Hand-over after the customer visit. The customer builds collaborative robot arms and sells them by catalogue to university labs and small workshops. Those buyers now ask for a wheeled humanoid: a driving base, two arms with five-finger hands, and a head. It is to carry, pick and do light assembly in rooms laid out for people. Expected sales are 100 a year.

What it has to do:
- Pass an 800 mm doorway with its arms hanging, stand under 2 m tall, and weigh 101 kg with both hands on.
- Bring its tool flanges to any height from a 700 mm bench to a 1,700 mm shelf, at least 250 mm in front of the base.
- Carry 5 kg on each flange. The flange is ISO 9409-1-31.5-4-M5, so that their other grippers fit.
- Repeat to 0.2 mm while the base stands. The elbow must be able to move aside while the hand stays put.
- Drive at 1 m/s on dry indoor floors, climb 1 in 12, and cross 5 mm door strips, all with loaded hands.
- Run five hours on 24 V at an average of 190 W. It charges on their present dock: two contacts 64 mm apart, 92 mm above the floor, 15 A.

People work beside it. It must see ahead, notice somebody behind it, and feel contact at its arms. Nothing may drop when it is stopped or loses power, and a pinned person must be freed with the drives dead. No cable may hang outside.

Money: a list price near 70,000 dollars, with no more than 100,000 dollars for tooling of all kinds. They can't grind gear teeth, and two fitters will build every robot.

**Design reasoning**

**What bench and doorway ask of the body**

The hard pose is the low one: flanges at 700 mm, well ahead of the base, with 5 kg on each. The doorway limits the shoulders. I set the shoulder centres 574 mm apart and give each arm 314 + 272 + 97 = 683 mm from shoulder to flange.

**A folding leg, not a column**

With the shin 48° forward, the thigh 56° back and the torso bowed 20°, the shoulders sit 1,197 mm high and 168 mm ahead of the base's centre. A straight arm then meets the 700 mm level 320 mm in front of the bumper. A lifting column under the torso can't bow. To reach 250 mm ahead of the bumper, its shoulders must sink to 1,044 mm for the bench and rise to 1,356 mm for the shelf. At the bottom the hip is then 246 mm above the deck, too little for a two-part column with 312 mm of stroke. So a pedestal carries a 316 mm shin and a 260 mm thigh.

In the low pose I estimate (10 × 0.70 + 21 × 0.39 + 26 × 0.14) × 9.81 = 185 Nm at the ankle, from payload in the palms, arms with hands, and torso with head and thigh. A drive of 140 Nm continuous would be too small. Ankle, knee and hip share one size of 281 Nm average and 459 Nm peak. Shin, hip block and both thigh plates are milled 6061; all four differ, so a pattern would serve only 100 castings a year.

**Drive wheels that stay on the floor**

Two 150 mm hub-motor wheels steer by their difference in speed, and four castors stand at 374 × 517 mm. If all six were rigid, a dip could lift the drive wheels. Each drive wheel therefore rides on two hardened columns, falls 8 mm and rises 9 mm. Two springs press it down with 2 × 2 N/mm × 44 mm = 176 N. With their own weight, both wheels bear about 410 N and pull 246 N at a friction of 0.6. A 1 in 12 ramp asks 120 kg × 9.81 / 12 = 98 N.

**One family of joint drives**

A planetary gearbox with 5 arcminutes of play would move the flange 1 mm. Strain-wave reducers avoid that. Twenty drives in five sizes share one build: frameless motor, reducer, spring-applied brake, two encoders, drive board and hollow shaft. One step of the 18-bit output encoder is 0.016 mm at full reach. Each output carries a six-spoke torque sensor, so each of these joints feels contact.

Moving the elbow aside asks for seven axes in an arm:
- A1 lifts the arm forward and A2 sideways, with the same drive. The payload alone gives 5 × 9.81 × 0.748 = 37 Nm at the palm. With the arm's weight I estimate 67 Nm, against 64 continuous and 113 peak. Its brake holds 1.0 × 120 = 120 Nm.
- A3 and A4 see an estimated 28 Nm against 37.
- At the wrist the payload alone gives 5 × 9.81 × 0.162 = 8 Nm, against 12.

**The waist's sensor must not carry the torso**

A crossed roller bearing of 100 × 116 mm takes weight and tilt. A stainless leaf 0.91 mm thick passes only the turning moment from the sensor to the waist plate.

**Cast arms, and a wrist whose axes meet**

Upper arm, forearm and tool yoke are forks round the barrel of the link before. The drive in the barrel turns one cheek, and a thin bearing carries the other. An upper arm milled from solid would start as an 8 kg block. At 200 a year, sand-cast A356 with milled faces costs less and needs only patterns and core boxes.

Setting A6 and A7 one after the other would lengthen the wrist by at least a 60 mm drive case, or 3 Nm more with 5 kg. Instead A6's drive lies 91 mm up the forearm and turns the wrist through three module 1 spur gears of 51, 40 and 51 teeth. Its 19 Nm peak puts 745 N on a tooth. The gears are hobbed in 31CrMoV9 and gas-nitrided. There is no quench to distort them, so no teeth need grinding.

**Hands with six drives each**

A self-locking worm servo bends each finger and the thumb, and one more motor swings the thumb. Crossed steel tendons between equal drums bend the middle joint with the knuckle, which saves a motor per finger. At the tip that gives 1.2 Nm / (36 + 2 × 41 mm) = 10 N. Palms and phalanges are investment-cast, and silicone pads grip.

**Where the tooling money goes**

Of the covers, only the chest and back shells, waist skirt and thigh covers get injection moulds, in soft tools and ABS. The base lid is vacuum-formed. Face, collar, joint caps and hand backs are printed in PA12 and need no tool. The base is laser-cut sheet on a 6.35 mm steel floor.

**Power, stopping and looms**

A 40 Ah iron phosphate pack feeds the base at 24 V, and a converter makes 48 V for the joints. At the controller's limit of 1,400 W the leg's cores carry 29 A instead of 58 A, so 4 mm² suffices. Looms of loose cores pass through the hollow shafts and twist there between rubber grips; at A6 the loom takes a hollow trunnion instead.

The stop button slows the drives for 0.5 s. Then two contactors open and the brakes set. To free a person, a selector names one joint, and a held button lets its brake slip on a separate supply while the motors stay dead. A lidar looks out of a 52 mm slot in front, and two ultrasonic sensors watch behind.

**Two fitters, and a way back in**

Drives are built and closed on the bench. Then come the base, leg, torso frame, arms with hands, shells, neck and head. The chest shell is screwed from inside before the rear brace and back shell close the torso. Rear joint caps come off over the drive boards, and each drive wheel drops out below once its axle cap is removed.

**Check against the brief**

- Doorway: met, 701 mm across the elbows with the thumbs folded in. Height: met, 1,782 mm upright.
- Mass: missed. I estimate 110 kg against 101. The steel floor is about 12 kg of that; aluminium would save nearly 8 kg, at the cost of low-lying weight. It must be aluminium if tipping and bending sums allow, with the rear castors still on the floor at the bench; the rest, with 2.4 kg for a larger pack, is a question to the customer.
- Working heights: met, 320 mm ahead at the bench and about 290 mm at the shelf.
- 5 kg a flange: met in short moves, with 67 Nm against the peak of 113. A level, stretched arm slightly exceeds the continuous torque of A1 or A2, so a standing arm rests on its brake; how long it may keep moving there must be worked out from the motor's heat. The fingers hold less than the flange, an estimated 3 kg.
- Free elbow: met. Flange: met in part. Screws, centring bore and pin hole follow the standard, but a dowel is already fixed in the hole and the outside is 66 mm instead of 40, so some grippers need an adapter. It needs a 40 mm step, and the dowel belongs in the hand's adapter. Repeatability: missed at A6, else to be tested. Its gears' play gives 0.16 × 97 / 25.5 = 0.6 mm at the flange, so both 51-tooth gears must be split and sprung; whether their narrower teeth bear the 745 N must be checked.
- Speed: 1.2 m/s without load; with loaded hands, to be tested.
- Ramp: missed at a sharp foot or top. The wheels pull enough on the slope, but as the base passes the foot its middle stands 517 / 4 / 12 = 10.8 mm off the floor, and the drive wheels drop only 8 mm. That suffices up to about 1 in 16. At a sharp top they would have to rise as far and rise only 9 mm, so the base rocks there. They need 12 mm each way.
- Door strips: met with a slow run, missed from a stand when loaded. Empty, and with the weight shared evenly, each pair of 58 mm castors asks about 230 N at 5 mm, close to the wheels' 246 N; with both hands loaded they ask more than the wheels pull, so strips need a run. At 0.3 m/s the robot carries 120 × 0.3² / 2 = 5.4 J, and lifting all that the castors bear by 5 mm takes (120 × 9.81 - 410) × 0.005 = 3.8 J, so a slow run does. How it jolts the load is to be tested. To start against a strip, the base needs larger castors or stronger wheel springs.
- Five hours: missed. 864 Wh usable / 190 W = 4.5 h. The pack must hold 50 Ah, which gives 5.7 h at 2.4 kg more; whether its larger box fits under the deck must be checked.
- Dock: the contacts' places are met; charging at 15 A is to be tested.
- Sight ahead and behind: the sensors are drawn; whether they leave gaps, above all behind, is to be tested. Contact sensing: to be tested.
- Freeing a person: missed at wheels and fingers, else to be tested. The release reaches neither the wheel brakes nor the fingers' self-locking worms, so both need one that works with the drives dead.
- Nothing drops: arms and leg hold at bench and shelf, with 120 Nm against 67 at the shoulder and 384 against 185 at the ankle. The grip is to be tested, as the thumb's swing has no brake. That drive needs a self-locking worm too. The leg brakes hold 3.2 × 120 = 384 Nm, while the farthest poses ask an estimated 404 Nm at the ankle and 446 Nm at the knee. The controller must bar them. Stronger brakes wouldn't save it from a software fault: the front castors stand 0.28 m ahead of the ankle, so the robot tips at about 120 × 9.81 × 0.28 = 330 Nm there. A safety circuit apart from the controller must watch the leg's angles, and stop it before it tips or a brake slips.
- No outside cable: missed at one short loop by each thumb. It must run through the thumb's hub, whose spindle must be hollow for it.
- Price and tooling: not costed. Printed covers, soft tools, sand castings and the shared drive design serve them.
- Two fitters: not shown. 100 robots a year mean 2,000 drives, besides all else.

Other points are open. The controller must limit the head's nod when it is turned, and also the waist when both loaded arms stretch the same way; the tipping sums must show whether the safety circuit has to watch the waist too. The wrist's LED ring clears the first gear by only 0.3 mm, which a printed cover's tolerance can use up, so that cover must be deeper.

The model that follows has none of these changes yet, and the release waits for all of them. Next:
1. Lay out the leg's safety circuit, and size and draw thumb worm, wheel suspension with castors, wrist gears, and the release for wheels and fingers.
2. Do the tipping, bending and motor heat sums, then redraw floor, flange, pack, wrist's light cover and thumb lead.
3. Price the parts and every mould, pattern and wax die, and work out the assembly hours.

design.py (build123d, millimetres) builds the pieces and their assembly, and ends with product, the parts list, where each made piece names the folder of its shop programs. Its other words: bodies: what moves as one, the first standing still; joins: how the copies of a body hold; joints: a tree, each at 0 in the pose drawn; stops: copies that meet at the end of a range; couples: gears, screws, belts and cables; rolls: how it runs on the floor; springs: their two ends; cables: drawn only; order: each copy with the way it comes from, and how far; show: about six seconds of the product at work; along: threaded on before the wire is fixed; yearly: how many are made in a year; spec: the ratings, loads, sizes and flows of such a product; drives: what moves each axis; tools: tool points with their payload. Part 1 of 7:

FILE: design.py
import math
from bisect import bisect
from dataclasses import dataclass
from functools import cache
from itertools import accumulate

from build123d import *


# ---------------------------------------------------------------- standards
UP, DOWN, LEFT, RIGHT, BACK, FRONT = (0, 0, 1), (0, 0, -1), (1, 0, 0), (-1, 0, 0), (0, 1, 0), (0, -1, 0)  # as the robot sees them
HERE = Location()
PITCH = {2: 0.4, 2.5: 0.45, 3: 0.5, 4: 0.7, 5: 0.8, 6: 1, 8: 1.25}  # ISO 261, coarse
TAP_DRILL = {2: 1.6, 2.5: 2.05, 3: 2.5, 4: 3.3, 5: 4.2, 6: 5, 8: 6.8}
CLEARANCE = {2: 2.4, 2.5: 2.9, 3: 3.4, 4: 4.5, 5: 5.5, 6: 6.6, 8: 9}  # ISO 273, medium
HEAD = {2: 3.8, 2.5: 4.5, 3: 5.5, 4: 7, 5: 8.5, 6: 10, 8: 13}  # ISO 4762; as high as the thread is wide
KEY = {2: 1.5, 2.5: 2, 3: 2.5, 4: 3, 5: 4, 6: 5, 8: 6}
LENGTHS = (4, 5, 6, 8, 10, 12, 16, 20, 25, 30, 35, 40, 45, 50)
TAPPING_PILOT = {2.2: 1.75, 2.9: 2.3}
DRILL_POINT = 0.3  # height of a 118 degree point, in diameters
LEAD_IN = 0.5
PRESS = 0.03  # interference of a press fit
SLIP = 0.04  # play of a spigot, or of a seat that is bonded with retaining compound
DOWEL_SLOT = (0.03, 0.3)  # a clocking dowel's play across its slot, and its room to each end
BOND = 0.05  # for the glue round a part in plastic or rubber
GROUND_FIT = 0.01  # a ground journal's interference in its bearing; turned and milled seats are too coarse to be pressed, and are bonded
DRAFT, MOULD_DRAFT = 1.5, math.tan(math.radians(1))
RIB = 4.4  # a moulded rib that takes a screw
BEARINGS = {  # ISO 15, thin deep-groove series, and one slim crossed roller ring: bore, outside, width
    6801: (12, 21, 5), 6802: (15, 24, 5), 6803: (17, 26, 5), 6804: (20, 32, 7), 6806: (30, 42, 7),
    6707: (35, 44, 5), 6808: (40, 52, 7), 6810: (50, 65, 7), 6811: (55, 72, 9), 6820: (100, 125, 13), "RA10008": (100, 116, 8),
}
SILVER, BLACK, CYAN = "#b9bbbf paint", "#1b1b1d paint", "#2cf0ee plastic"
ALUMINIUM, STEEL = "aluminium 6061-T6", "alloy steel 42CrMo4"

# ---------------------------------------------------------------- axes and pose
ANKLE_Y, ANKLE_Z = 23, 368
SHIN, THIGH = 316, 260
ANKLE, KNEE, HIP = 30, 74, 38
SHIN_AT = Pos(0, ANKLE_Y, ANKLE_Z) * Rot(ANKLE, 0, 0)
THIGH_AT = SHIN_AT * Pos(0, 0, SHIN) * Rot(-KNEE, 0, 0)
TORSO_AT = THIGH_AT * Pos(0, 0, THIGH) * Rot(HIP, 0, 0)
WAIST_Z = 215  # heights in the torso count from the hip axis
SHOULDER_X, SHOULDER_Z = 287, 502
NECK_Y, NOD_Z = 21, 642
UPPER_ARM, FOREARM, FLANGE, ELBOW_OFFSET = 314, 272, 97, 10
ARM_POSE = {"left": (1, 12, 20, 26, -2, 2, 12), "right": (22, 17, 26, 92, -4, 15, 0)}  # A1 to A7
HAND_POSE = {"left": (-45, 20, 62, 33), "right": (0, 18, 62, 70)}  # its clocking in the adapter, fingers, thumb swing, thumb bend

# ---------------------------------------------------------------- the torso's outside; levels: z and half an outline from the front to the back
CHEST_LEVELS = {  # widest and highest at the seam, y = 0, so that both shells draw
    140: [(0, -102), (48, -101), (92, -98), (128, -92), (146, -76), (153, -50), (158, 0), (153, 50), (147, 76), (130, 96), (104, 102), (70, 104), (0, 105)],
    290: [(0, -121), (49, -119), (92, -110), (128, -96), (145, -77), (152, -50), (157, 0), (152, 50), (146, 75), (129, 95), (103, 102), (70, 105), (0, 106)],
    420: [(0, -137), (50, -135), (92, -115), (126, -94), (143, -73), (150, -48), (155, 0), (150, 50), (144, 75), (128, 94), (102, 102), (70, 105), (0, 106)],
    590: [(0, -152), (51, -150), (92, -116), (123, -88), (139, -68), (147, -45), (153, 0), (148, 50), (143, 75), (127, 94), (101, 102), (70, 105), (0, 106)],
}
CHEST_CREASES = (1, 11)
CHEST_ROOF = {
    0: [(-175, 358), (-136, 419), (-100, 480), (-63, 532), (-32, 559), (2, 570), (52, 557), (85, 532), (114, 480), (134, 419), (150, 358)],
    70: [(-175, 358), (-134, 420), (-99, 479), (-61, 530), (-32, 555), (2, 566), (51, 553), (84, 529), (113, 479), (134, 420), (150, 358)],
    150: [(-150, 358), (-114, 420), (-80, 480), (-50, 530), (-28, 551), (0, 558), (39, 551), (68, 530), (96, 480), (118, 420), (138, 358)],
    195: [(-126, 358), (-97, 420), (-69, 480), (-48, 531), (-27, 550), (0, 556), (30, 550), (53, 531), (75, 480), (97, 420), (118, 358)],
    220: [(-114, 358), (-89, 420), (-66, 480), (-47, 531), (-26, 550), (0, 556), (26, 550), (47, 531), (65, 480), (85, 420), (107, 358)],
}
FLARE = ((110, 80, 68), (215, 55, 53))  # out to the shoulder, round below and under the roof above: x, half its depth, and how far it hangs under the axis
FLARE_END, FLARE_BLEND = 206, 36
HEM = [(0, 158), (45, 163), (95, 181), (135, 193), (170, 195)]  # x, z along the front
HEM_BEAD = ((3.5, 3.5), (6.5, 2.3), (10.5, -1.6))  # a rolled lip: height over the hem, and how far it stands proud there
RECESS = (((91, -105.4, 205), (0, -112, 205), (101, -125, 205)), ((20, -112, 340), (0, -113.1, 341), (30, -134, 360)))  # foot and top: floor, its middle, rim
SKIRT_LEVELS = {
    96: [(0, -73), (55, -67), (97, -47), (103, 0), (97, 47), (55, 67), (0, 73)],
    230: [(0, -103), (74, -100), (141, -81), (150, 0), (141, 81), (74, 100), (0, 103)],
}
SKIRT_RISE = 4  # degrees from the seam; the thigh passes under it
SKIRT_BLEND = 8
HEAD_LEVELS = {
    575: [(0, -80), (4, -79), (8, -77), (11, -73), (38, -14), (44, 26), (35, 48), (0, 58)],
    606: [(0, -88), (10, -87), (19, -83), (27, -77), (52, -16), (57, 26), (44, 56), (0, 71)],
    638: [(0, -95), (16, -94), (31, -88), (43, -78), (63, -18), (66, 27), (52, 64), (0, 84)],
    674: [(0, -99), (21, -98), (42, -92), (59, -80), (71, -20), (73, 28), (57, 72), (0, 95)],
    712: [(0, -100), (22, -98), (43, -91), (61, -78), (72.5, -22), (74.5, 30), (59, 77), (0, 101)],
    746: [(0, -99), (22, -97), (42, -90), (59, -79), (72, -22), (73.5, 30), (57, 75), (0, 99)],
    780: [(0, -96), (21, -95), (40, -89), (56, -79), (69, -22), (69.5, 27), (52, 68), (0, 91)],
    850: [(0, -84), (18, -83), (35, -78), (48, -70), (56, -24), (53, 12), (36, 36), (0, 48)],
}
HEAD_CREASES = (3,)  # at the temples
HEAD_ROOF = {
    0: [(-120, 753), (-92, 788), (-50, 820), (0, 838), (50, 834), (90, 806), (120, 760)],
    45: [(-120, 744), (-92, 777), (-50, 807), (0, 824), (50, 821), (90, 795), (120, 750)],
    90: [(-120, 713), (-92, 740), (-50, 765), (0, 780), (50, 780), (90, 760), (120, 720)],
}
CROWN_R, CHEST_R = 26, 6
LIP, CHEEKBONE, CHIN, CHIN_FOOT, JOWL, JAW = (15, -92, 658), (64, -70, 672), (9, -70, 597), (16, -58, 589), (35, -58, 606), (52, -18, 609)  # corners of the mask's left half
JAW_LINE = [(-120, 589), (-40, 589), (-18, 609), (18, 621), (44, 635), (120, 700)]  # y, z of the head's underside
VISOR_BAND = [(-120, 652), (-92, 659), (-70, 674), (18, 704), (19, 746), (-80, 711), (-97, 700), (-120, 694)]

# ---------------------------------------------------------------- joint modules
@dataclass(frozen=True)
class Module:
    """One size of joint module. Its output face is z = 0, and it lies below that; lengths follow one another from there."""

    d: int  # reducer
    body: int  # motor housing
    brake_d: int
    tail: int  # encoder hood and drive board
    tube: tuple  # cable tube: outside, bore
    bearing: int
    stator: tuple  # outside, bore
    lengths: tuple  # torque sensor, reducer, housing flange, stator, brake
    mount: tuple  # module to link: screw, circle, count, and the depth of the heads
    hub: tuple  # sensor to reducer: screw and circle
    rim: tuple  # next link to sensor
    small: float  # screws of the rear plate and the board
    ratio: int
    torque: tuple  # the reducer's average and peak, and what the motor gives through it without pause, if that is less
    watts: int
    speed: int  # without load
    grams: int
    gear: tuple  # the reducer's flexible cup and output ring
    spoke: float  # the sensor's spokes at their waist: 500 microstrain at the average torque
    dowel: tuple
    holds: float  # the brake, at the rotor
    lead: float  # the motor's three phases together, in thin PTFE for about 7 A a mm2
    grip: int  # the bore of the rubber grips that hold the loom at both ends of the cable tube

    def __post_init__(self):
        sensor, reducer, flange, stator, brake = self.lengths
        width, seat = BEARINGS[self.bearing][2], sensor + 1 + reducer + flange
        front = seat - flange + 1 + width
        end = front + stator + 2
        depths = dict(sensor=sensor, gear_end=seat - flange, seat=seat, front=front, end=end, plate=end + width + 1.5)
        depths.update(brake=depths["plate"] + brake, board=depths["plate"] + brake + HOOD)
        sizes = dict(shaft=BEARINGS[self.bearing][0], sensor_d=min(self.d, SENSOR_MOST), cup=self.gear[0], output_d=self.gear[1], spigot=self.body - 10)
        sizes.update(pilot=round(1.25 * self.tube[0] + 3), hub_d=self.hub[1] + HEAD[self.hub[0]] + 2.5, rim_bore=self.rim[1] - 2 * self.rim[0] - 1, shaft_end=sizes["shaft"] - 0.5)
        sizes.update(flat=self.tail / 2 - (5 if self.tail < 60 else 8), board_circle=self.tail - 2 * self.small - 1.5, lead_circle=self.stator[0] - self.lead - 3.5)
        sizes.update(brake_flat=sizes["flat"] + (self.brake_d - self.tail) / 2, brake_circle=sizes["board_circle"] + self.brake_d - self.tail)
        for name, value in {**depths, **sizes}.items():
            object.__setattr__(self, name, value)


HOOD, BOARD, PLATE_FLANGE, SENSOR_MOST, LEAD_ANGLE = 4, 1.6, 3, 112, 160
WINDING, OUTPUT_PILOT, TUBE_BUSH = 2.5, 2, (1.5, 4)  # end windings; depth of the sensor's spigot; the bush over the tube, and its length
RELIEF, FOIL, DOWEL_ANGLES = 0.5, 0.2, (270, 15)  # the sensor touches only at the hub behind and at the rim in front; dowels of hub and rim
MODULES = {m.d: m for m in (
    Module(52, 42, 40, 40, (8, 6), 6801, (33, 20), (6, 19, 3, 12, 7), (2, 47, 6, 2.5), (3, 19), (3, 45), 2, 100, (8.9, 11, 6), 40, 180, 450, (29, 31), 0.8, (2, 6), 0.14, 2, 6),
    Module(60, 48, 40, 40, (11, 9), 6802, (38, 23), (7, 21, 3, 15, 7), (2.5, 54, 6, 3), (3, 24), (3, 52), 2, 100, (14, 19, 12), 120, 180, 600, (35, 38), 0.9, (4, 10), 0.2, 2.5, 6),
    Module(72, 58, 48, 48, (12, 10), 6803, (48, 29), (8, 26, 4, 23, 8), (3, 65, 6, 3.5), (4, 29), (4, 62), 2.5, 100, (51, 70, 37), 160, 180, 1100, (43, 46), 1.6, (4, 10), 0.6, 3, 6),
    # its brake holds 120 Nm at the joint, 1.7 times the level arm with its load, and its twelve screws hold 155 Nm or more
    Module(82, 68, 56, 48, (15, 13), 6804, (58, 35), (9, 29, 4, 26, 10), (3, 75, 12, 5.5), (5, 33), (4, 72), 2.5, 120, (64, 113), 250, 180, 1700, (51, 54), 1.7, (4, 12), 1.0, 3.5, 6),
    Module(128, 104, 76, 76, (24, 21), 6806, (92, 64), (13, 36, 6, 28, 16), (6, 116, 6, 6.5), (8, 54), (6, 98), 3, 120, (281, 459), 950, 150, 5200, (81, 84), 2.5, (6, 16), 3.2, 6.5, 10),
)}
BRAKE_WATTS = {52: 3, 60: 4, 72: 4, 82: 6, 128: 8}  # while the armature lifts
BOARD_HOLE, HOOD_WALL = {40: 11, 48: 17, 76: 26}, {40: 1.5, 48: 1.5, 76: 3}
TRACKS, TRACK, TRACK_FACE = {40: (9.25, 12.75), 48: (12.25, 15.75), 76: (16.75, 26.5)}, 2.4, 2.5  # radii of the output's and the motor's track under each board's heads; width; behind the brake
PLUG_CIRCLE, PLUG_NAMES = 0.68, ("supply in", "supply out", "bus in", "bus out", "motor", "brake", "sensor")  # in diameters of the board
PLUG_ANGLES = {tail: dict(zip(PLUG_NAMES, angles)) for tail, angles in (
    (40, (186, 12, 148, 50, 265, 220, 100)), (48, (184, 27, 146, 68, 272, 217, 116)), (76, (180, 60, 138, 38, 218, 160, 110)))}
SEAT_PLAY = 0.4  # round a reducer in its link
SEAM = 0.6  # between two links in line
BAND = 1.5  # over the sockets' screws
LOOM_GRIP, WAIST_GRIP = 3, 12  # a grip's length; its bore in the waist, which the trunk passes
PIN_IN, PULL_THREAD = 6, 2.5  # how deep a dowel goes into a sensor or a socket's floor; the thread that draws a fork's dowel out
PULL_PLAY = 0.01  # a fork's dowel is ground g6, and slides into its H7 holes by hand


@dataclass(frozen=True)
class Hub:
    """Screwed and pinned on a sensor's face, it fills the socket of the link that follows in line. The dowels run on into the socket's floor and carry the torque."""

    length: int
    bore: int
    screw: int  # six, through the socket's wall
    screw_z: int
    band: float  # its width
    sunk: float  # the screws' flat heads, under the round collar


HUBS = {60: Hub(12, 44, 3, 6, 10, 0.2), 72: Hub(18, 50, 5, 8, 14.5, 0.4), 82: Hub(20, 58, 6, 10, 17.5, 0.5)}

# ---------------------------------------------------------------- leg
LEG_RANGES = dict(ankle=(0, 85), knee=(0, 150), hip=(-30, 110), waist=(-90, 90))  # the knee folds until its links nearly lie on each other
LEG_MODULE = MODULES[128]  # in ankle, knee and hip
LINK, LEG_GAP = 48.5, 49.5  # half the width of shin and hip block; half the room between their cheeks
ANKLE_R, KNEE_R, SHIN_DEPTH = 63, 69, 42
CUTTER_R = 8  # inside corners of the milled links
SHIN_POCKET, SHIN_WEB, SHIN_SCREWS = (84, 60, 203), 4, (34, 238)  # width, start, end
CABLE_POCKET, SHIN_LID, LID_SHEET = (84, 68, 246), (90, 57, 256), 3.04  # in the shin's back
ANKLE_DUCT, KNEE_DUCT, HIP_DUCT = ((-26, 27, 73), (-26, 10, 44)), ((-30, 26, 240), (-47, 11, 276)), ((-8, 0, 100), (-47, 0, 41))
LEG_BEARING, SPIGOT_BORE, LEG_EYE, PILOT = 6820, 92, 44, 1
SENSOR_PILOT = LEG_MODULE.sensor_d + 0.1
DECK_TOP, DECK_SKIN, PLATE = 291, 296.3, 9.53  # the deck plate under its covers; stock 3/8 plate
CHEEK, DRIVEN_CHEEK_R, BEARING_CHEEK_R = 16, 57, 82.5
PEDESTAL_R, PEDESTAL_STRAIGHT, PEDESTAL_ENDS, PEDESTAL_WALL, PEDESTAL_SPREAD = (86, 58), 74, (135, -112), 3, 3
PEDESTAL_SCREWS = (-50, -20)  # z, in the back
FOOT_OUTLINE = ((120, 57, 3), (88, 78, 3), (54, 81, 3), (54, 55), (-49, 55), (-49, 82, 3), (-66, 82, 3), (-94, 62, 3))  # one half
FOOT_SCREWS = ((62, 72.5), (80, 71.5), (-76, 61), (-85, 30))  # x, and y to both sides
CHEEK_SCREWS = {1: (22, 46), -1: (46, 70)}  # y to both sides
STOP_BAR, STOP_SCREWS, EARTH_SCREW = ((-55, -43), 20), 30, (-16, -54)
DECK_CABLE = (126, 0)
THIGH_R, THIGH_PLATE, THIGH_RECESS = 70, 15, 5  # the sensors lie in recesses
THIGH_POCKET, THIGH_POCKET_DEPTH = (110, 76, 188), 10
THIGH_WEB = ((-8, 4.7), (100, 184))
THIGH_FACET = ((133, 25), (107, 54))  # the covers' outer face: x and radius at the knee and at the hip
COVER_WALL, COVER_LIP, COVER_TONGUES, COVER_BLEND = 3, 2, (100, 164), 5
HIP_NECK, HIP_TOP, HIP_LOCK = (38, 44), 96, (9, 38)
HIP_SCREWS = (9, 86)  # y to both sides, z; they close the threads for the shipping brace
WAIST_SLEEVE, WAIST_SPIGOT, WAIST_SCREWS = (76, 104), 48, 57
WAIST_BEARING, WAIST_BEARING_Z, CLAMP_RING = "RA10008", 190, 3.04  # crossed rollers for 740 Nm of tilt; the bowed torso asks 205
WAIST_DRUM, WAIST_LIP, WAIST_CIRCLES = (132, 111, 86), 8, (91, 124, 100)  # outside, shoulder, lip; screws of both clamp rings and of the plate

# ---------------------------------------------------------------- torso and head
FRAME_X, FRAME_Y, FRAME_TOP, SIDE_PLATE, BRACE = 100, 60, 470, 7.94, 3.04
WAIST_PLATE, WAIST_SLOT, SIDE_FOOT = 12.7, 70, 4  # thickness; x of its opening's ends; how far the side plates reach below it
SIDE_SCREWS, SIDE_DOWELS, SIDE_DOWEL, BRACE_FEET = (17, 51), (34,), (6, 20), 60  # y to both sides, M6 and dowels; x of the braces' screws in the waist plate
TORQUE_LEAF, LEAF_SCREWS = (0.91, 28), (78, 7.5)  # thickness and width of its arms, which give 0.1 along the axis under 40 N
SHOULDER_TUBE, TUBE_SCREWS = 92, 80
BRACE_SCREWS, BRACE_DIAGONAL, BRACE_BAR = (232, 342, 452), (108, 127), 11
CHEST_BOSS, BACK_BOSS, CHEST_BOARD, SPACER = 70, 85, (100, 116), 6
SHELL_WALL, SKIRT_WALL, SKIRT_SCREWS = 3, 2.5, (78, 48)
NECK_PLATE = ((-22, 50), 536)
NECK_D, NECK_SEAM = 73, 596
NECK_NOTCH = {-1: (-42, 30), 0: NECK_D / 2 + 3, 1: (NECK_Y, NECK_D / 2 + 2.5)}  # centre and radius of the tongue, half the width at the seam, and round the neck
ROUND_STEPS = [0, 28, 58, 90, 135, 180, 225, 270, 302, 332, 360]  # the points of an outline without creases, in degrees from its front
NECK_OUTLINE = [(NECK_D / 2 * math.sin(turn), NECK_Y - NECK_D / 2 * math.cos(turn)) for turn in map(math.radians, ROUND_STEPS[:6])]
THROAT_LEVELS = {  # the collar sweeps from its tongue up into the round neck; the bowed chin nests in its hollow
    510: [(0, -81), (24, -80), (46, -62), (54, 21), (38, 59), (0, 72)],
    519: [(0, -72), (24, -72), (46, -56), (53, 21), (37, 58), (0, 70)],
    528: [(0, -62), (24, -63), (45, -50), (52, 21), (36, 57), (0, 68)],
    537: [(0, -50), (24, -52), (45, -43), (50, 21), (34, 55), (0, 66)],
    546: [(0, -35), (23, -39), (44, -35), (48, 21), (32, 53), (0, 63)],
    554: [(0, -21), (21, -23), (41, -24), (44, 21), (30, 50), (0, 61)],
    562: [(0, -16), (19, -13.5), (37, -11), (41, 21), (27, 48), (0, 58)],
    572: [(0, -15.5), (17.5, -11.5), (32, -1), (37, 21), (26, 47), (0, 57.5)],
    **{z: NECK_OUTLINE for z in (581, 589, NECK_SEAM)},
}
COLLAR_LAP, COLLAR_GAP = 4, 0.5  # under the shells
GRILLE, GRILLE_PITCH, GRILLE_HOLE = (-113.5, 458, 31), (8, 6.5), 4  # y, z and slope of its middle
SPEAKER, SPEAKER_BACK, SPEAKER_LEDGE, MICROPHONE = (50, 14), 9, (26, 3, 23.8), (6.6, 3)  # the ledges' length, width and distance from the middle
MICROPHONE_SOCKET = (8.8, 2.8)  # outside, depth
INSERT, INSERT_HOLE = 7, 6  # heat-set, M5
NECK_RANGES = ((-90, 90), (-30, 30))
NECK_FOOT, NECK_BORE, NECK_COVER, NECK_WALL = 4.76, 16, (70, 58), 2  # the covers are so wide and deep round the nod module
NECK_TAPER = (613, 636)  # where they narrow to that, inside the head
NECK_OPENING = ((-19, 38), (24, 47))  # in the head's underside: y and radius of both ends
HEAD_WALL, HEAD_SEAM, VISOR_LAP, VISOR_PINCH = 2.5, 28, 4, 0.985  # the visor is narrower, so that it goes in from behind
VISOR_SUNK, VISOR_WALL = 4.5, 2  # behind brow and lip
HEAD_SHEET, HEAD_FRONT, HEAD_FRAME_Z = 2.28, -57, (628, 744)
FACE_BOSSES, REAR_SCREWS = ((-24, 735), (22, 735), (-41, 652)), ((52, 642), (50, 776))  # a driver reaches all three past the neck
FACE_PEG, FACE_TAB = (22, 638), (-47, 645, 659)  # the neck hides this corner from a driver; the frame's tab for the lowest screw
CAMERA, CAMERA_Z, CAMERA_SCREWS, CAMERA_WINDOW = (84, 22, 24), 683, 22.5, (88, 25)

# ---------------------------------------------------------------- base
BASE, BASE_R, BASE_SHEET, BASE_RIM = (520, 610), 56, 1.9, 262
FLOOR_Z, FLOOR = 62, 6.35
BUMPER, BUMPER_Z, BUMPER_SCREWS = (12, 20), 56, (120, 178)  # section; x of the screws in front and behind, y of those at the sides
DECK, DECK_R, DECK_SHEET, LID_WALL = (400, 505), 36, 2.66, 2.6
DECK_PLATE, DECK_SCREWS = ((-184, 184), (-162, 242)), ((172, -105), (172, 190))
FASCIA, FASCIA_END, SLOT, SHELF, SHEET_GAP = (115, 249), -164, (154, 206), 2.28, 0.3
SLOT_POST, FASCIA_LEGS = (52, -228, 22), ((45, -282), (226, -200))
SLOT_SCREWS, WALL_TAB = (251, (166, 194)), (14, 40, 3.04)  # x and heights; they tie the slot's back to a tab in each free end of the wall
LENS, LENS_ENDS, LENS_LIP = (215, 238), (178, 237), 1.2
BUTTON_Y, BUTTON_Z, BUTTON_D = 197, (164, 124), 19
REAR_PANEL_X, REAR_SENSOR_Z, RELEASE_Z = 145, 165, 215  # two sensors look backward; over them, the brakes' release button and its axis selector
BASE_CAMERA, LIDAR_Y, LIDAR_SPACER = (-279, 223), -235, 40
WHEEL, WHEEL_X, AXLE = (150, 48), 210, 16
CASTOR, CASTOR_X, CASTOR_Y, CASTOR_TRAIL = (58, 44), 187, (-269, 248), 12
GUIDE, GUIDE_D, BUSH, WHEEL_TRAVEL = (166, 42), 12, (21, 57), (-8, 9)  # the wheels' guides, with LM12LUU ball bushings; a wheel drops into a dip and rises over a hump
SLIDER, AXLE_FLAT, AXLE_CAP = (28, 60), 1.5, (46, 6.35, 14)  # width and height; the cap's length, thickness and screws
# Two springs press each drive wheel on the floor with 175 N, and the four castors carry the rest
WHEEL_SPRING, SPRING_LENGTHS = (26, 2.5, 15), (70, 114)  # outside, wire, active coils; fitted and free
SHAFT_COLLAR, BUMP_STOP = (28, 11, 1.6), (19, 11.6, SPRING_LENGTHS[0] - WHEEL_TRAVEL[1])  # outside, height, slit; outside, the bore that grips the column, length
POST, POST_D = ((166, -146), (141, 208)), 20
UNITS = {  # bought boxes on the floor plate: centre, size, screw, fins, what it is, grams
    "Battery": ((0, 186), (250, 150, 180), 6, 0, "lithium iron phosphate battery pack 24 V 40 Ah, with protection board, thermistor and 80 A fuse", 9500),
    "Computer": ((-76, -72), (120, 150, 55), 4, 10, "fanless industrial PC with EtherCAT master, CAN and Wi-Fi, 24 V 45 W", 1100),
    "Converter": ((76, -72), (100, 150, 60), 4, 8, "step-up converter 24 V to 48 V, 1500 W, with brake chopper", 1200),
    "Wheel driver": ((-118, -216), (100, 76, 35), 4, 8, "two-channel servo driver 24 V, 2 x 30 A, CAN, with two safe torque off inputs that also cut its brake outputs", 380),
    "Brake resistor": ((130, -216), (40, 76, 20), 4, 3, "aluminium-clad resistor 5 ohm 100 W", 130),
    "Contactor": ((38, 58), (40, 44, 55), 4, 0, "DC contactor 100 A, two poles, with mirror contact, economised coil 24 V 1.5 W", 220),
    "Safety relay": ((117, 58), (24, 50, 90), 4, 0, "configurable two-channel safety relay with timed outputs and feedback loop, 24 V 3 W", 150),
    "Precharge unit": ((5, -30), (30, 50, 30), 4, 0, "precharge relay with resistor 10 ohm and thermal fuse, coil 24 V", 70),
    "Release supply": ((210, -135), (40, 50, 22), 4, 0, "step-up converter 24 V to 48 V, 1.25 A, with output diode", 80),
}
SECOND_CONTACTOR = (82, 58)  # in series with the first
UNIT_COPIES = [*((name, unit[0]) for name, unit in UNITS.items()), ("Contactor", SECOND_CONTACTOR)]
EAR = (12, 3)
POWER_BOARD, POWER_BOARD_AT = (150, 76), (-60, 58)
FAN, FAN_AT = (60, 25, 50), (-212, 150)
CONTACT, CONTACT_X, CONTACT_BLOCK, CONTACT_Z = (40, 20, 6.35), 32, (124, 20, 40), 92  # for the dock, in the back
CONTACT_SCREWS, LUG, LUG_ROOM = 14, (8, 0.8, 6.5), 19  # ring, thickness, offset of the barrel

# ---------------------------------------------------------------- arms; rows: distance from the pivot, y0, y1, x0, x1, fullness
ARM_RANGES = ((-178, 178), (-30, 210), (-178, 178), (-60, 145), (-178, 178), (-60, 60), (-90, 90))  # A2 counts from hanging: +-120 about straight out


@dataclass(frozen=True)
class Fork:
    """A link whose cheeks lie on both ends of a barrel. It hangs down -z from the pivot, which runs along y; the front cheek is driven."""

    rows: tuple
    gap: float  # half the room between the cheeks
    face: float  # where the caps begin
    slot: tuple  # x, the end of the slot's straight sides, its floor
    room: tuple  # rows of the hollow
    pivot: int  # the module in the barrel
    bearing: int
    bore: int  # of the pivot sleeve
    duct: tuple  # y, z of both ends of the cable's way from the cheek into the hollow
    pegs: tuple  # x, z of the front cap's dowels
    screws: tuple  # x, z of the rear cap's
    cap_room: tuple  # diameter, depth
    holds: int = 0  # the module in its end
    offset: float = 0
    port: tuple = ()  # in the back, over the plugs of that module

    @property
    def end(self):
        return self.rows[-1][0]


UPPER = Fork(
    ((0, -75, 75, -52, 52, 6), (28, -75, 75, -48, 48, 5.4), (52, -70, 70, -44, 44, 4.2), (77, -59, 59, -43, 43, 3), (105, -50, 50, -45, 45, 2.3), (135, -47, 47, -46, 46, 2.05),
     (169, -45, 45, -45, 45, 2)),
    52, 65, ((-60, 52, 92), (0, 50.5, 57), (60, 52, 92)), ((69, -42, 42, -12, 12, 3), (78, -46, 46, -27, 27, 3), (90, -47, 47, -36, 36, 2.6), (118, -43, 43, -40, 40, 2.1)),
    82, 6811, 50, ((65, -45), (28, -84)), (22, -38), ((22, -38), (-22, -38), (0, 41.5)), (70, 6), holds=72, port=(0, 52, -79))
FORE = Fork(
    ((0, -63, 63, -45, 45, 8), (24, -63, 63, -38, 44, 7), (44, -58, 58, -25, 44, 4.6), (67, -46, 46, -21, 46, 2.9), (92, -40, 40, -26, 47, 2.2), (135, -38, 38, -28, 48, 2)),
    46, 55.5, ((-60, 43, 92), (3.4, 41.5, 44), (60, 43, 56)), ((53, -38, 38, -2, 26, 3), (60, -41, 41, -12, 35, 3), (72, -38, 38, -17, 40, 2.6), (93, -34, 34, -21, 41, 2.2)),
    72, 6810, 47, ((55.5, -42), (28, -68)), (20, -31.5), ((20, -31.5), (-20, -31.5), (0, 37)), (60, 4.5), holds=60, offset=ELBOW_OFFSET, port=(10, 43.5, -63))
YOKE = Fork(
    ((0, -53, 53, -34, 34, 6), (22, -53, 53, -28, 28, 6), (45, -51, 51, -24, 24, 4.6), (66, -43, 43, -29, 29, 2.8), (80, -34, 34, -32, 32, 2.1), (86, -32, 32, -32, 32, 2)),
    37.5, 47, ((-60, 52.5, 68), (0, 51.5, 65), (60, 52.5, 68)), (),
    60, 6808, 36, ((47, -50), (15, -79)), (11, -33), ((11, -33), (-11, -33)), (40, 3.5))
SLOT_PLAY, SLOT_SPREAD, PAD = 1, 1.5, 2  # cast faces stand back from the barrel and open with draft; a pad round the sensor is milled
EYE, GROOVE, DUCT = 26, (8, 5.5), 7  # the cable's way through a driven cheek
PORT, PORT_DEPTH, PORT_PLUG = 18, 14, (22, 1.5, 3, 0.3)  # a finger's way to the plugs of A3, A5 and the waist; the stopper's flange and its thickness, its shank's length and oversize
PEG, PEG_OUT, WRIST_PEGS = (3, 6), 2, (28.5, 42)  # two dowels place each front cap
CAP_SCREW, CAP_FLOOR, WRIST_SCREWS = (2.5, 6), 2, ((27.5, 42), (-27.5, 42))  # the rear caps lie over the drive boards, and come off for service
SLEEVE_SPIGOT, SLEEVE_FLANGE = 5, (1.5, 1.2)
SHOULDER_D, SHOULDER_NECK, SHOULDER_WALL = 98, 93, 5  # barrel; A1's seam from the centre
SOCKET_FLOOR = 10
ELBOW_D, ELBOW_WALL, ELBOW_BLEND = 80, 4.5, 6
ELBOW_DISC = (78, 0.5, 2)  # the round face of both elbow caps: diameter, how far it stands over the skin, edge radius
ELBOW_ROWS = ((UPPER.end + SEAM + HUBS[72].band - UPPER_ARM, -45, 45, -35, 55, 2), (-116, -43, 43, -33, 55, 2), (-90, -39, 39, -24, 51, 2.1), (-58, -35, 35, -14, 46, 2.3), (-35, -37, 37, -9, 41, 2.6), (-8, -41, 41, -9, 33, 3))
WRIST_SPAN, WRIST_GAP, WRIST_CHEEK, WRIST_COVER, WRIST_BACK = 91, 35, 42, 57, 51  # A6's motor above the wrist centre; cheeks; both covers
WRIST_R, WRIST_BARREL = (31, 35), 66  # cheeks at the centre and at the motor
WRIST_ROOM, WRIST_DUCT = 56, (14, 13)  # round the motor; the cable's way to it from the socket: diameter, y
WRIST_ROWS = ((FORE.end + SEAM + HUBS[60].band - FOREARM, -38, 38, -38, 38, 2), (-120, -40, 40, -37, 37, 2.3), (-113, -41, 41, -35, 35, 2.8), (-100, -41, 41, -31, 31, 4))
TRUNNION_BEARING, TRUNNION_SCREWS, TRUNNION_BORE, TRUNNION_SHOULDER = 6707, 25, 14, 41
TRUNNION_ANGLES, TRUNNION_DOWEL = ((35, 105), (70,)), (4, 24)  # screws and dowels, where the cross body's wall is thick
# A6 turns the cross body at 1 : 1 through three spur gears under the link cover; the drive's peak puts 750 N on a tooth
GEAR_MODULE, GEAR_TEETH, IDLER_TEETH, PRESSURE_ANGLE, BACKLASH = 1, 51, 40, 20, 0.04
GEAR_STEEL, GEAR_CASE, GEAR_HRC = "nitriding steel 31CrMoV9", 0.2, 62  # quenched and tempered bar, gas-nitrided when cut: depth and hardness of the skin
GEAR_WIDTH, GEAR_BORE, GEAR_HUB, GEAR_FLANGE = 6.5, 14, 36, 3.5  # the hub of the cross gear is as long as the motor gear's flange is thick
IDLER_BEARING, IDLER_PLAY, IDLER_FOOT, IDLER_SCREWS = 6804, 0.3, (23, 1.5), 11  # it stands clear of the flange; the stud's foot and its recess
WRIST_PIN_HOLE = (3, 3, 175)  # beside the link cover: diameter, depth, and angle about the motor
CROSS_D, CROSS_FLAT, CROSS_PAD = 72, 34, 40
SHOULDER_LIGHT, WRIST_LIGHT, LIGHT_DEPTH, SHOULDER_GUIDE = (61, 46), (32, 19), 1.5, 2.4
FLANGE_CIRCLE, FLANGE_RECESS, FLANGE_DOWEL, FLANGE_SCREWS, FLANGE_SPIGOT = 31.5, 20, 5, 54, 44  # ISO 9409-1-31.5-4-M5
TEACH_BUTTON, YOKE_ROOM = (32.5, 0, -76), 17

# ---------------------------------------------------------------- hands: the flange is z = 0, the fingers point down -z, the palm looks to -y
PALM_ROWS = ((22, -21, 21, -21, 21, 2), (31, -20, 21, -24, 24, 2.2), (46, -23, 23, -33, 33, 3), (64, -23, 23, -38, 38, 3.4), (84, -22, 19, -41, 41, 3.8), (102, -17, 12, -41, 41, 4.4))
PALM_WALL, PALM_END, PALM_SPIGOT, HAND_SEAM = 2.2, -95.5, (-13, 0.4, 14), 0.1  # the spigot's end, its play and its slot for the leads
SIDE_PANEL = ((3, -46, 2), (10, -44, 3), (16, -66, 16), (10, -92, 3), (3, -90, 2))  # y, z of the scoop in both flanks of the back
PANEL_DEPTH, PALM_VENT = 1.1, (4, (32.5, 35.5), -89)  # on the thumb's side: width, x of both ends, z
ADAPTER, ADAPTER_NECK, ADAPTER_SCREWS, ADAPTER_STEPS = (62, 6), (45, 41), 17.5, 8
KNUCKLE_Z, FINGER_PITCH, FINGER_RANGE = -104, 18.5, 85
PHALANGES = {"Finger": (36, 25, 21), "Thumb": (25, 8, 0)}  # the first, the middle one, and the last one's fixed bend
FIRST_ROWS = ((0, 6.4, 6), (0.45, 7.5, 7.5), (1, 6.7, 6.9))  # share of its length, half its depth and width
MIDDLE_ROWS = ((0.1, 6.3, 6.5), (0.45, 6.8, 7.1), (0.84, 6.3, 6.7), (1.08, 4.2, 4.6))
TIP_ROWS = ((-2.5, 3.8, 4.2), (3, 6, 6.4), (9, 6.3, 6.9), (16, 5.3, 6.1), (20, 3.8, 4.5), (22.3, 1.9, 2.3), (22.8, 0.7, 0.9))  # from the last joint
FINGER_FULLNESS, PAD_SEATS, PAD_PROUD = 2.3, ((-5, -11, -27), (-2.8, -5, -30)), 0.4  # y, and z of both ends, on the first and the last phalanx
FINGER_AXLE, FINGER_HUB, FINGER_SLOT, JOINT_R = 3, (12, 9.2), 3.6, 6.4  # the hub's diameter and width
DRUM, DRUM_NECK, TENDON, TENDON_HOLE = (9, 3), -1.2, 0.6, (1.5, 5.3)  # two crossed tendons between equal drums bend the middle joint with the knuckle
TENDON_TIES = {1: 75, -1: 18}  # where they meet a drum behind and in front, in degrees from its neck
SERVO_HEAD, SERVO_BOX, SERVO_MOTOR = (13, 4.8, 10.3), (10.5, 19), (11, 42)  # diameter and x of both faces; z of the gearbox; the motor's diameter and end
SERVO_WHEEL, SERVO_DOG, SERVO_SCREW = (10.4, 11.6), (2, 3.7, 2.4), 15  # hub and rim; diameter, radius and length; z
RUN = 0.2  # play in cast and printed pockets
REAMED_OVER = 0.03  # a hole that runs on its pin

THUMB_AXIS, THUMB_HUB, THUMB_HUB_D, THUMB_MOTOR, THUMB_SHAFT = (17, -12.5), (-39.5, -29), 11.6, (12, 28), 5
THUMB_SPINDLE, THUMB_TANG, THUMB_MOTOR_Z, THUMB_PIN = (6, -48, -23), (2, 3), -49, 2  # it runs in the palm above and below the hub, and the motor only turns it
KNUCKLE_AXLE = (70, 3)  # length, and x of its middle
THUMB_SWING, THUMB_SLANT, THUMB_KNUCKLE = (25, 65), 54, (52, -64)  # its first angle from the side and its range; from the hand's axis; radius and z
THUMB_ROWS = ((-49, -4, 4, -3.6, 3.6, 2.2), (-43, -8.5, 8.5, -8.2, 8.2, 3.4), (-28, -12, 13, -10.5, 10.5, 3), (-14, -13, 11, -11, 11, 3), (-8, -9, 8.5, -10, 10, 3))
HAND_BOARD, HAND_BOARD_SCREWS, HAND_BOARD_AT = (50, 42, 9), (11, -16), (0, 8, -61)  # over the servos, under the back of the hand
HAND_SCREWS, PALM_POST, HAND_BACK_FLOOR, LEAD_WAY, THUMB_LEAD = ((-29, -56), (29, -56)), 4.4, 3, 3.5, (5, -49)

# ---------------------------------------------------------------- cables and plugs
# Looms of loose cores, which are threaded bare and get their plugs afterwards: each core's diameter, and its place across the loom
TRUNK = dict(plus=(3.6, 1.85, -1.5), minus=(3.6, -1.85, -1.5), bus=(2.2, 1.6, 1.5), media=(3.2, -1.2, 1.9))  # 4 mm2 in PTFE; EtherCAT with both stop lines; USB and sound
FIRST_TRUNK, WAIST_FEED = {**TRUNK, "stop": (1.6, 1.4, 3.5)}, {"feed plus": (2, 4.2, 1.3), "feed minus": (2, 3.2, 3.6)}
ARM_LOOM = dict(plus=(2, 0, -1.25), minus=(2, 1.1, 0.55), bus=(2.2, -1.1, 0.6))  # 1 mm2
NECK_LOOM = dict(plus=(1.2, 1, 0.6), minus=(1.2, 2.1, -0.1), bus=(2.2, -1.7, 0.2), media=(2.2, 0, -1.7))  # 0.35 mm2
CORE_FINISH = dict(plus="red rubber", minus="black rubber", bus="green rubber", media="grey rubber", stop="yellow rubber")
LEAD, WIRE, POWER_LEAD, LOOP_DEPTH = 1.2, 0.8, 6, 18
POLES, PHASE_PITCH = {40: (1.05, -1.05), 48: (1, -3), 76: (2.5, -2.5)}, {40: 1.2, 48: 3, 76: 6}  # plus and minus across a drive board's plug; the phases' pitch
FLAT_WAY = (3.4, 8)  # where a loom passes a board's flat: out from it, and along it
PLUG_HEIGHT, TWIN_ENDS = 3, 3
CHEST_PLUGS = dict(trunk=(0, 48), waist=(-36, 18), left=(36, -34), right=(-36, -34), neck=(0, -50), camera=(-22, -52), speaker=(22, -52), microphone=(42, 10),  # on the board
                   trunk_bus=(-22, 50), trunk_media=(22, 50), left_bus=(38, -6), right_bus=(-38, -6), neck_bus=(0, -26))
HAND_PLUGS = ((-18, 17.5), (-6, 17.5), (6, 17.5), (18, 17.5), (21.5, 5), (-21.5, 5))  # four fingers, and the thumb's two drives
HAND_FEEDS = dict(bus=(0, -17.5), supply=(-3.5, -11.5), teach=(4, -11.5))
POWER_PLUGS = dict(battery=(-52, 26), dock=(-20, 26), contactor=(56, 0), computer=(-48, -28), safety=(50, 26), lidar=(-28, -28), fan=(-64, 0), lights=(-8, -28), buttons=(20, 28), bus=(12, -28))


# ================================================================ places and features
def pilot_play(d):
    """The play of a long or wide seat: more than its two processes scatter at that diameter."""
    return round(d / 700, 2)


def facing(point, way):
    """A place at point whose z axis looks along way."""
    return Plane(origin=point, z_dir=way).location


def spots(way, *points):
    return [facing(point, way) for point in points]


def corners(x, y, z=0, way=UP):
    return spots(way, (x, y, z), (-x, y, z), (-x, -y, z), (x, -y, z))


def bolt_circle(count, diameter, z=0, phase=0, way=UP):
    return [Rot(0, 0, phase + 360 * k / count) * facing((diameter / 2, 0, z), way) for k in range(count)]


def radial(count, diameter, z=0, phase=0):
    return [Rot(0, 0, phase + 360 * k / count) * facing((diameter / 2, 0, z), LEFT) for k in range(count)]


def within(frame, places):
    return [frame * place for place in places]


def sunk(places, depth):
    return [place * Pos(0, 0, -depth) for place in places]


def polar(radius, angle):
    return radius * math.cos(math.radians(angle)), radius * math.sin(math.radians(angle))


def polygon(points, plane=Plane.XY):
    """A face through (u, v), or (u, v, r) for a rounded corner."""
    face = Face(Wire.make_polygon([(p[0], p[1], 0) for p in points]))
    for u, v, r in (p for p in points if len(p) > 2):
        face = face.fillet_2d(r, [min(face.vertices(), key=lambda corner: math.hypot(corner.X - u, corner.Y - v))])
    return plane * face


def oblong(a, b, ra, rb=None, plane=Plane.XY):
    """Two circles about a and b and the tangents between them."""
    rb = rb or ra
    along = math.degrees(math.atan2(b[1] - a[1], b[0] - a[0]))
    spread = math.degrees(math.acos((ra - rb) / math.dist(a, b)))
    first = [Vector(*a) + Vector(*polar(ra, along + turn)) for turn in (spread, 180, -spread)]
    second = [Vector(*b) + Vector(*polar(rb, along + turn)) for turn in (-spread, 0, spread)]
    edges = [Edge.make_three_point_arc(*first), Edge.make_line(first[2], second[0]), Edge.make_three_point_arc(*second), Edge.make_line(second[2], first[0])]
    return plane * Face(Wire(edges))


def rounded_box(width, depth, radius, plane=Plane.XY, centre=(0, 0)):
    x, y = centre
    return polygon([(x + sx * width / 2, y + sy * depth / 2, radius) for sx, sy in ((1, 1), (-1, 1), (-1, -1), (1, -1))], plane)


def disc(diameter, plane=Plane.XY, centre=(0, 0)):
    return plane * Face(Wire.make_circle(diameter / 2, Plane(origin=(*centre, 0))))


def side_view(x=0):
    """The sketch plane (y, z) at x."""
    return Plane.YZ.offset(x)


def front_view(y=0):
    """The sketch plane (x, z) at y."""
    return Plane.XZ.offset(-y)


def top_view(z=0):
    return Plane.XY.offset(z)


def prism(face, way):
    return Solid.extrude(face, way)


def rod(diameter, start, end):
    start, end = Vector(start), Vector(end)
    return Solid.make_cylinder(diameter / 2, (end - start).length, Plane(origin=start, z_dir=end - start))


def block(xs, ys, zs):
    return Solid.make_box(*(abs(b - a) for a, b in (xs, ys, zs)), Plane(origin=(min(xs), min(ys), min(zs))))


def wedge(side, *limits):
    """A box that runs from the seam, y = 0, to one side. limits: half its width, its bottom and its top, each at the seam and with its slope in degrees."""
    wires = []
    for y in (0.1, 160):
        x, low, high = (at + y * math.tan(math.radians(slope)) for at, slope in limits)
        wires.append(polygon([(x, low), (x, high), (-x, high), (-x, low)], front_view(side * y)).outer_wire())
    return Solid.make_loft(wires, ruled=True)


def lathe_section(profile):
    """Half a section through (diameter, z), or (diameter, z, c) for a chamfered corner."""
    points = [Vector(p[0] / 2, p[1]) for p in profile]
    outline = []
    for k, (p, here) in enumerate(zip(profile, points)):
        near = (points[k - 1], points[(k + 1) % len(points)])
        outline += [here + (other - here).normalized() * p[2] for other in near] if len(p) > 2 else [here]
    return polygon([(p.X, p.Y) for p in outline], Plane.XZ)


def turned(*profile):
    return Solid.revolve(lathe_section(profile), 360, Axis.Z)


def bore(d, mouth, way, depth):
    """A seat with a lead-in, which opens at mouth toward way."""
    return turned((0, 0), (d + 2 * LEAD_IN, 0), (d, -LEAD_IN), (d, -depth), (0, -depth)).moved(facing(mouth, way))


def ring(outside, inside, z0, z1):
    return turned((inside, z0), (outside, z0), (outside, z1), (inside, z1))


@dataclass(frozen=True)
class Drilling:
    """One hole, which runs from its place against the place's z axis."""

    place: Location
    d: float
    depth: float
    thread: float = 0  # length of the tapped part
    through: bool = True
    counterbore: tuple = ()  # diameter, depth
    countersink: float = 0
    reamed: bool = False
    slot: float = 0  # how far it is milled out to both sides, along the place's x axis

    def outline(self):
        return oblong((-self.slot, 0), (self.slot, 0), self.d / 2, plane=Plane(self.place))

    def solid(self):
        if self.slot:
            return prism(self.outline(), Plane(self.place).z_dir * -self.depth)
        core = TAP_DRILL[self.d] if self.thread else self.d
        mouth = [(self.d, 0)]
        if self.counterbore:
            mouth = [(self.counterbore[0], 0), (self.counterbore[0], -self.counterbore[1]), (self.d, -self.counterbore[1])]
        if self.countersink:
            mouth = [(self.countersink + 0.4, 0.2), (self.d, (self.d - self.countersink) / 2)]
        if self.through:
            foot = [(self.d, -self.depth), (0, -self.depth)]
        else:
            foot = [(self.d, -self.thread), (core, -self.thread)] * bool(self.thread) + [(core, -self.depth), (0, -self.depth - DRILL_POINT * core)]
        return turned((0, mouth[0][1]), *mouth, *foot).moved(self.place)


def holes(d, places, depth, **more):
    return [Drilling(place, d, depth, **more) for place in places]


def clearance(m, places, depth, head=0):
    """Holes that a screw passes; head: the depth of the counterbore for it."""
    return holes(CLEARANCE[m], places, depth, counterbore=(HEAD[m] + 0.5, head) if head else ())


def countersunk(m, places, depth, below=0):
    return holes(CLEARANCE[m], places, depth, countersink=round(2.24 * m + 2 * below, 1))


def tapped(m, places, length, through=False):
    return holes(m, places, length if through else length + 3 * PITCH[m], thread=length, through=through)


def dowel_slots(d, places, depth):
    """Each lies along its place's x axis, and holds a dowel only across it."""
    play, room = DOWEL_SLOT
    return holes(d + play, places, depth, slot=room)


def hole_and_slot(d, places, depth):
    """For two dowels that are fast in another piece: a reamed hole places this one, and a slot that points at the hole clocks it."""
    first, second = places
    aimed = Plane(origin=second.position, x_dir=first.position - second.position, z_dir=Plane(second).z_dir)
    return holes(d, [first], depth, reamed=True) + dowel_slots(d, [aimed.location], depth)


FEATURES = {}  # a drilled piece: its shape before drilling, and its holes


def drilled(blank, *sets):
    drillings = [hole for group in sets for hole in group]
    with BuildPart() as piece:
        add(blank)
        add([hole.solid() for hole in drillings], mode=Mode.SUBTRACT)
    FEATURES[piece.part] = blank, drillings
    return piece.part


def length_for(m, grip):
    """The shortest stock screw that takes one and a half diameters of thread."""
    return min(length for length in LENGTHS if length >= grip + 1.45 * m)


def thread_for(m, grip):
    return math.ceil(length_for(m, grip) - grip + 0.6)


# ================================================================ sculpted bodies
def section(x, y0, y1, z0, z1, n, mid, slope):
    """The outline across X at x, widest at z = mid. n: 2 an ellipse, 3 full, 6 nearly square. Both halves lean in from mid by slope, the draft."""
    y, half, edges = (y0 + y1) / 2, (y1 - y0) / 2, []
    for high in (z1 - mid, z0 - mid):
        lean = min(slope * abs(high), 0.6 * half)
        turns = [k * math.pi / 400 for k in range(401)]
        rise = [abs(math.sin(t)) ** (2 / n) if 0 < k < 400 else 0 for k, t in enumerate(turns)]
        fine = [Vector(x, y + (half - lean * r) * math.copysign(abs(math.cos(t)) ** (2 / n), math.cos(t)), mid + high * r) for t, r in zip(turns, rise)]
        run = [0, *accumulate((b - a).length for a, b in zip(fine, fine[1:]))]
        marks = [(bisect(run, s := run[-1] * k / 12) - 1, s) for k in range(1, 12)]
        points = [fine[0], *(fine[i] + (fine[i + 1] - fine[i]) * ((s - run[i]) / (run[i + 1] - run[i])) for i, s in marks), fine[-1]]
        ways = [Vector(0, -lean, way * high).normalized() * (run[-1] / 12) for way in (1, -1)]
        edges.append(Edge.make_spline(points, ways, parameters=list(range(13)), scale=False))
    return Wire(edges)


def cushion(row):
    """Rows that close the start of a link as a barrel about Y with rounded rims."""
    x, y0, y1, z0, z1, n = row
    rows = []
    for f in (0.2, 0.3, 0.4, 0.5, 0.6, 0.7, 0.8, 0.87, 0.93, 0.97, 0.99):
        out = math.sqrt(1 - f * f)
        wide = (1 - out**n) ** (1 / n)
        rows.append((x - z1 * out, y0 * wide, y1 * wide, z0 * f, z1 * f, 2 + (n - 2) * f**0.5))
    return rows


def even(rows, count):
    """Rows at even steps, on curves that pass through the given ones and never overshoot them."""
    steps = [math.hypot(b[0] - a[0], max(abs(v - u) for u, v in zip(a[1:], b[1:]))) for a, b in zip(rows, rows[1:])]
    rates = [[(v - u) / h for u, v in zip(a, b)] for a, b, h in zip(rows, rows[1:], steps)]
    slopes = [rates[0], *([2 * p * q / (p + q) if p * q > 0 else 0 for p, q in zip(a, b)] for a, b in zip(rates, rates[1:])), rates[-1]]
    out = []
    for i in range(count):
        s, k = i * sum(steps) / (count - 1), 0
        while k < len(steps) - 1 and s > steps[k]:
            s, k = s - steps[k], k + 1
        t, h = s / steps[k], steps[k]
        weights = ((1 + 2 * t) * (1 - t) ** 2, t * (1 - t) ** 2 * h, t * t * (3 - 2 * t), t * t * (t - 1) * h)
        out.append([sum(w * v for w, v in zip(weights, values)) for values in zip(rows[k], slopes[k], rows[k + 1], slopes[k + 1])])
    return out


def body(rows, wall=0, barrel=False, draft=DRAFT, count=20, drift=0):
    """A smooth solid that hangs down -z through rows (distance, y0, y1, x0, x1, n); with wall, the room inside it. Its widest line drifts along x."""
    rows = [(r[0], r[1] + wall, r[2] - wall, r[3] + wall, r[4] - wall, r[5]) for r in rows]
    hanging = Plane(origin=(0, 0, 0), x_dir=DOWN, z_dir=LEFT)
    rows = even(cushion(rows[0]) + rows if barrel else rows, count)
    return Solid.make_loft([hanging * section(*row, drift * row[0], math.tan(math.radians(draft))) for row in rows])


def inset(points, wall):
    """Points of a run from the front round the left side to the back, moved inward by wall."""
    padded = [(-points[1][0], points[1][1]), *points, (-points[-2][0], points[-2][1])]
    moved = []
    for a, p, b in zip(padded, points, padded[2:]):
        first, second = (Vector(p) - Vector(a)).normalized(), (Vector(b) - Vector(p)).normalized()
        way = (first + second).normalized()
        moved.append((p[0] - way.Y * wall / way.dot(first), p[1] + way.X * wall / way.dot(first)))
    return moved


def contour(z, half, creases, wall=0):
    """An outline through the points of its left half and their mirror images, with a crease at the points named. z: its level, or a height for each point."""
    heights = z if isinstance(z, list) else [z] * len(half)
    left = [Vector(x, y, height) for (x, y), height in zip(inset(half, wall), heights)]
    loop = left + [Vector(-p.X, p.Y, p.Z) for p in left[-2:0:-1]]
    if not creases:
        heading = Vector(left[1].X * math.radians(1) / math.sin(math.radians(ROUND_STEPS[1])), 0, 0)
        return Wire([Edge.make_spline([*loop, loop[0]], tangents=[heading] * 2, parameters=ROUND_STEPS, scale=False)])
    marks = [*creases, *(len(loop) - k for k in creases[::-1]), len(loop) + creases[0]]
    return Wire([Edge.make_spline([loop[k % len(loop)] for k in range(a, b + 1)]) for a, b in zip(marks, marks[1:])])


def stack(levels, creases, wall=0, ruled=False):
    """A symmetric solid through level outlines {z: half outline}."""
    return Solid.make_loft([contour(z, half, creases, wall) for z, half in levels.items()], ruled)


def roof(ribs, floor, wall=0):
    """All that lies under a symmetric surface through ribs {x: [(y, z), ...]}, down to floor."""
    wires = []
    for x in sorted({side * x for x in ribs for side in (1, -1)}):
        rib, points = ribs[abs(x)], []
        for k, (y, z) in enumerate(rib):
            way = (Vector(rib[min(k + 1, len(rib) - 1)]) - Vector(rib[max(k - 1, 0)])).normalized()
            points.append(Vector(x, y + way.Y * wall, z - way.X * wall))
        rest = [points[-1], Vector(x, points[-1].Y, floor), Vector(x, points[0].Y, floor), points[0]]
        wires.append(Wire([Edge.make_spline(points, parameters=list(range(len(points)))), *(Edge.make_line(a, b) for a, b in zip(rest, rest[1:]))]))
    return Solid.make_loft(wires)


# ================================================================ standard parts
@cache
def make_screw(kind, m, length):
    """The origin is where the head bears; a countersunk head ends there."""
    tip = 0.12 * m
    shank = [(0, -length), (m - 2 * tip, -length), (m, tip - length)]
    if kind == "ISO4762":
        top, key, head = m, KEY[m], [(m, 0), (HEAD[m], 0), (HEAD[m], m, 0.1 * m)]
    elif kind == "ISO10642":
        top, key, head = 0, KEY[m] * 0.8, [(m, -0.62 * m), (2.24 * m - 0.04, 0)]
    elif kind == "ISO7380":
        top, key, head = 0.55 * m, KEY[m] * 0.8, [(m, 0), (1.9 * m, 0), (1.9 * m, 0.1 * m), (1.6 * m, 0.35 * m), (m, 0.55 * m)]
    else:
        top, key, head = 0.83 * m, 0.6 * m, [(m, 0), (1.9 * m, 0), (1.9 * m, 0.48 * m), (1.25 * m, 0.83 * m)]
        shank = [(0, -length), (0.2 * m, -length), (m, 0.8 * m - length)]
    with BuildPart() as screw:
        revolve(lathe_section([*shank, *head, (0, top)]), Axis.Z)
        with BuildSketch(top_view(top)):
            RegularPolygon(key / 2, 6, major_radius=False)
        extrude(amount=-0.35 * m, mode=Mode.SUBTRACT)
    return screw.part


@cache
def make_bearing_ring(number, outer):
    inside, outside, width = BEARINGS[number]
    split = inside + 0.32 * (outside - inside)
    with BuildPart() as bearing:
        add(ring(outside, split + 0.1, 0, width) if outer else ring(split, inside, 0, width))
    return bearing.part


@cache
def make_dowel(d, length):
    with BuildPart() as dowel:
        revolve(lathe_section([(0, 0), (d, 0, 0.1 * d), (d, length, 0.1 * d), (0, length)]), Axis.Z)
    return dowel.part


@cache
def make_pull_dowel(d, length):
    with BuildPart() as dowel:
        add(make_dowel(d - PULL_PLAY, length))
        extrude(disc(PULL_THREAD, top_view(length)), 2 * PULL_THREAD, DOWN, mode=Mode.SUBTRACT)
    return dowel.part


@cache
def make_ring(outside, inside, height):
    """Seals, bands, spacers and light rings."""
    with BuildPart() as plain:
        add(ring(outside, inside, 0, height))
    return plain.part


def threads(m, places, length):
    return [{"male": False, "d": m, "pitch": PITCH[m], "from": point(p), "to": point(p, 0, 0, -length)} for p in places]


def point(frame, x=0, y=0, z=0):
    return [round(v, 6) for v in (frame * Pos(x, y, z)).position]


def direction(frame, way):
    return [round(v, 9) for v in ((frame * Pos(*way)).position - frame.position).normalized()]


# ================================================================ the skin
def shoulder_flare(side, wall):
    wires, top = [], max(CHEST_LEVELS) + 5
    for x, half, drop in FLARE:
        below = [Vector(side * x, (half - wall) * math.cos(turn), SHOULDER_Z + (drop - wall) * math.sin(turn)) for turn in map(math.radians, range(180, 361, 20))]
        above = [Vector(side * x, half - wall, z) for z in (SHOULDER_Z + 22, SHOULDER_Z + 50, top)]
        run = [*(Vector(p.X, -p.Y, p.Z) for p in above[::-1]), *below, *above]
        wires.append(Wire([Edge.make_spline(run, parameters=list(range(len(run)))), Edge.make_line(run[-1], run[0])]))
    return Solid.make_loft(wires, ruled=True)


def hem_height(x):
    k = bisect([at for at, _ in HEM], x)
    (x0, z0), (x1, z1) = HEM[k - 1], HEM[k]
    return z0 + (z1 - z0) * (x - x0) / (x1 - x0)


def hem_bead(wall):
    (low, lower), (high, upper), *_ = CHEST_LEVELS.items()
    wires = [contour(low - 1, lower, CHEST_CREASES, wall - HEM_BEAD[0][1])]
    for rise, proud in HEM_BEAD:
        heights = [(hem_height(x) if y < 0 else HEM[-1][1]) + rise - 0.4 * wall for x, y in lower]
        half = [[u + (v - u) * (z - low) / (high - low) for u, v in zip(a, b)] for a, b, z in zip(lower, upper, heights)]
        wires.append(contour(heights, half, CHEST_CREASES, wall - proud))
    return Solid.make_loft([*wires, contour(max(heights) + 10, lower, CHEST_CREASES, wall + 8)], ruled=True)


@cache
def chest_skin(wall=0):
    """The flares blend into the trunk, and one roof runs over all from shoulder to shoulder."""
    with BuildPart() as skin:
        add([stack(CHEST_LEVELS, CHEST_CREASES, wall), shoulder_flare(1, wall), shoulder_flare(-1, wall)])
        fillet([edge for edge in skin.edges() if 400 < edge.center().Z < SHOULDER_Z and FLARE[0][0] < abs(edge.center().X) < FLARE_END], FLARE_BLEND + wall)
        add(roof(CHEST_ROOF, 100, wall), mode=Mode.INTERSECT)
        if not wall:
            fillet([edge for edge in skin.faces().sort_by(Axis.Z)[-1].edges() if abs(edge.center().X) < FLARE[1][0] - 1], CHEST_R)
        add(chest_recess(wall), mode=Mode.SUBTRACT)
    return skin.part


def chest_recess(wall):
    """The trapezoid scoop in the chest: deep at its top, fading out at its foot."""
    wires = []
    for floor, middle, rim in RECESS:
        floor, middle, rim = (Vector(x + 0.4 * wall * (x > 0), y + wall, z + 0.6 * wall) for x, y, z in (floor, middle, rim))
        run = [floor, rim, Vector(-rim.X, rim.Y, rim.Z), Vector(-floor.X, floor.Y, floor.Z)]
        wires.append(Wire([*(Edge.make_line(a, b) for a, b in zip(run, run[1:])), Edge.make_three_point_arc(run[-1], middle, floor)]))
    return Solid.make_loft(wires, ruled=True)
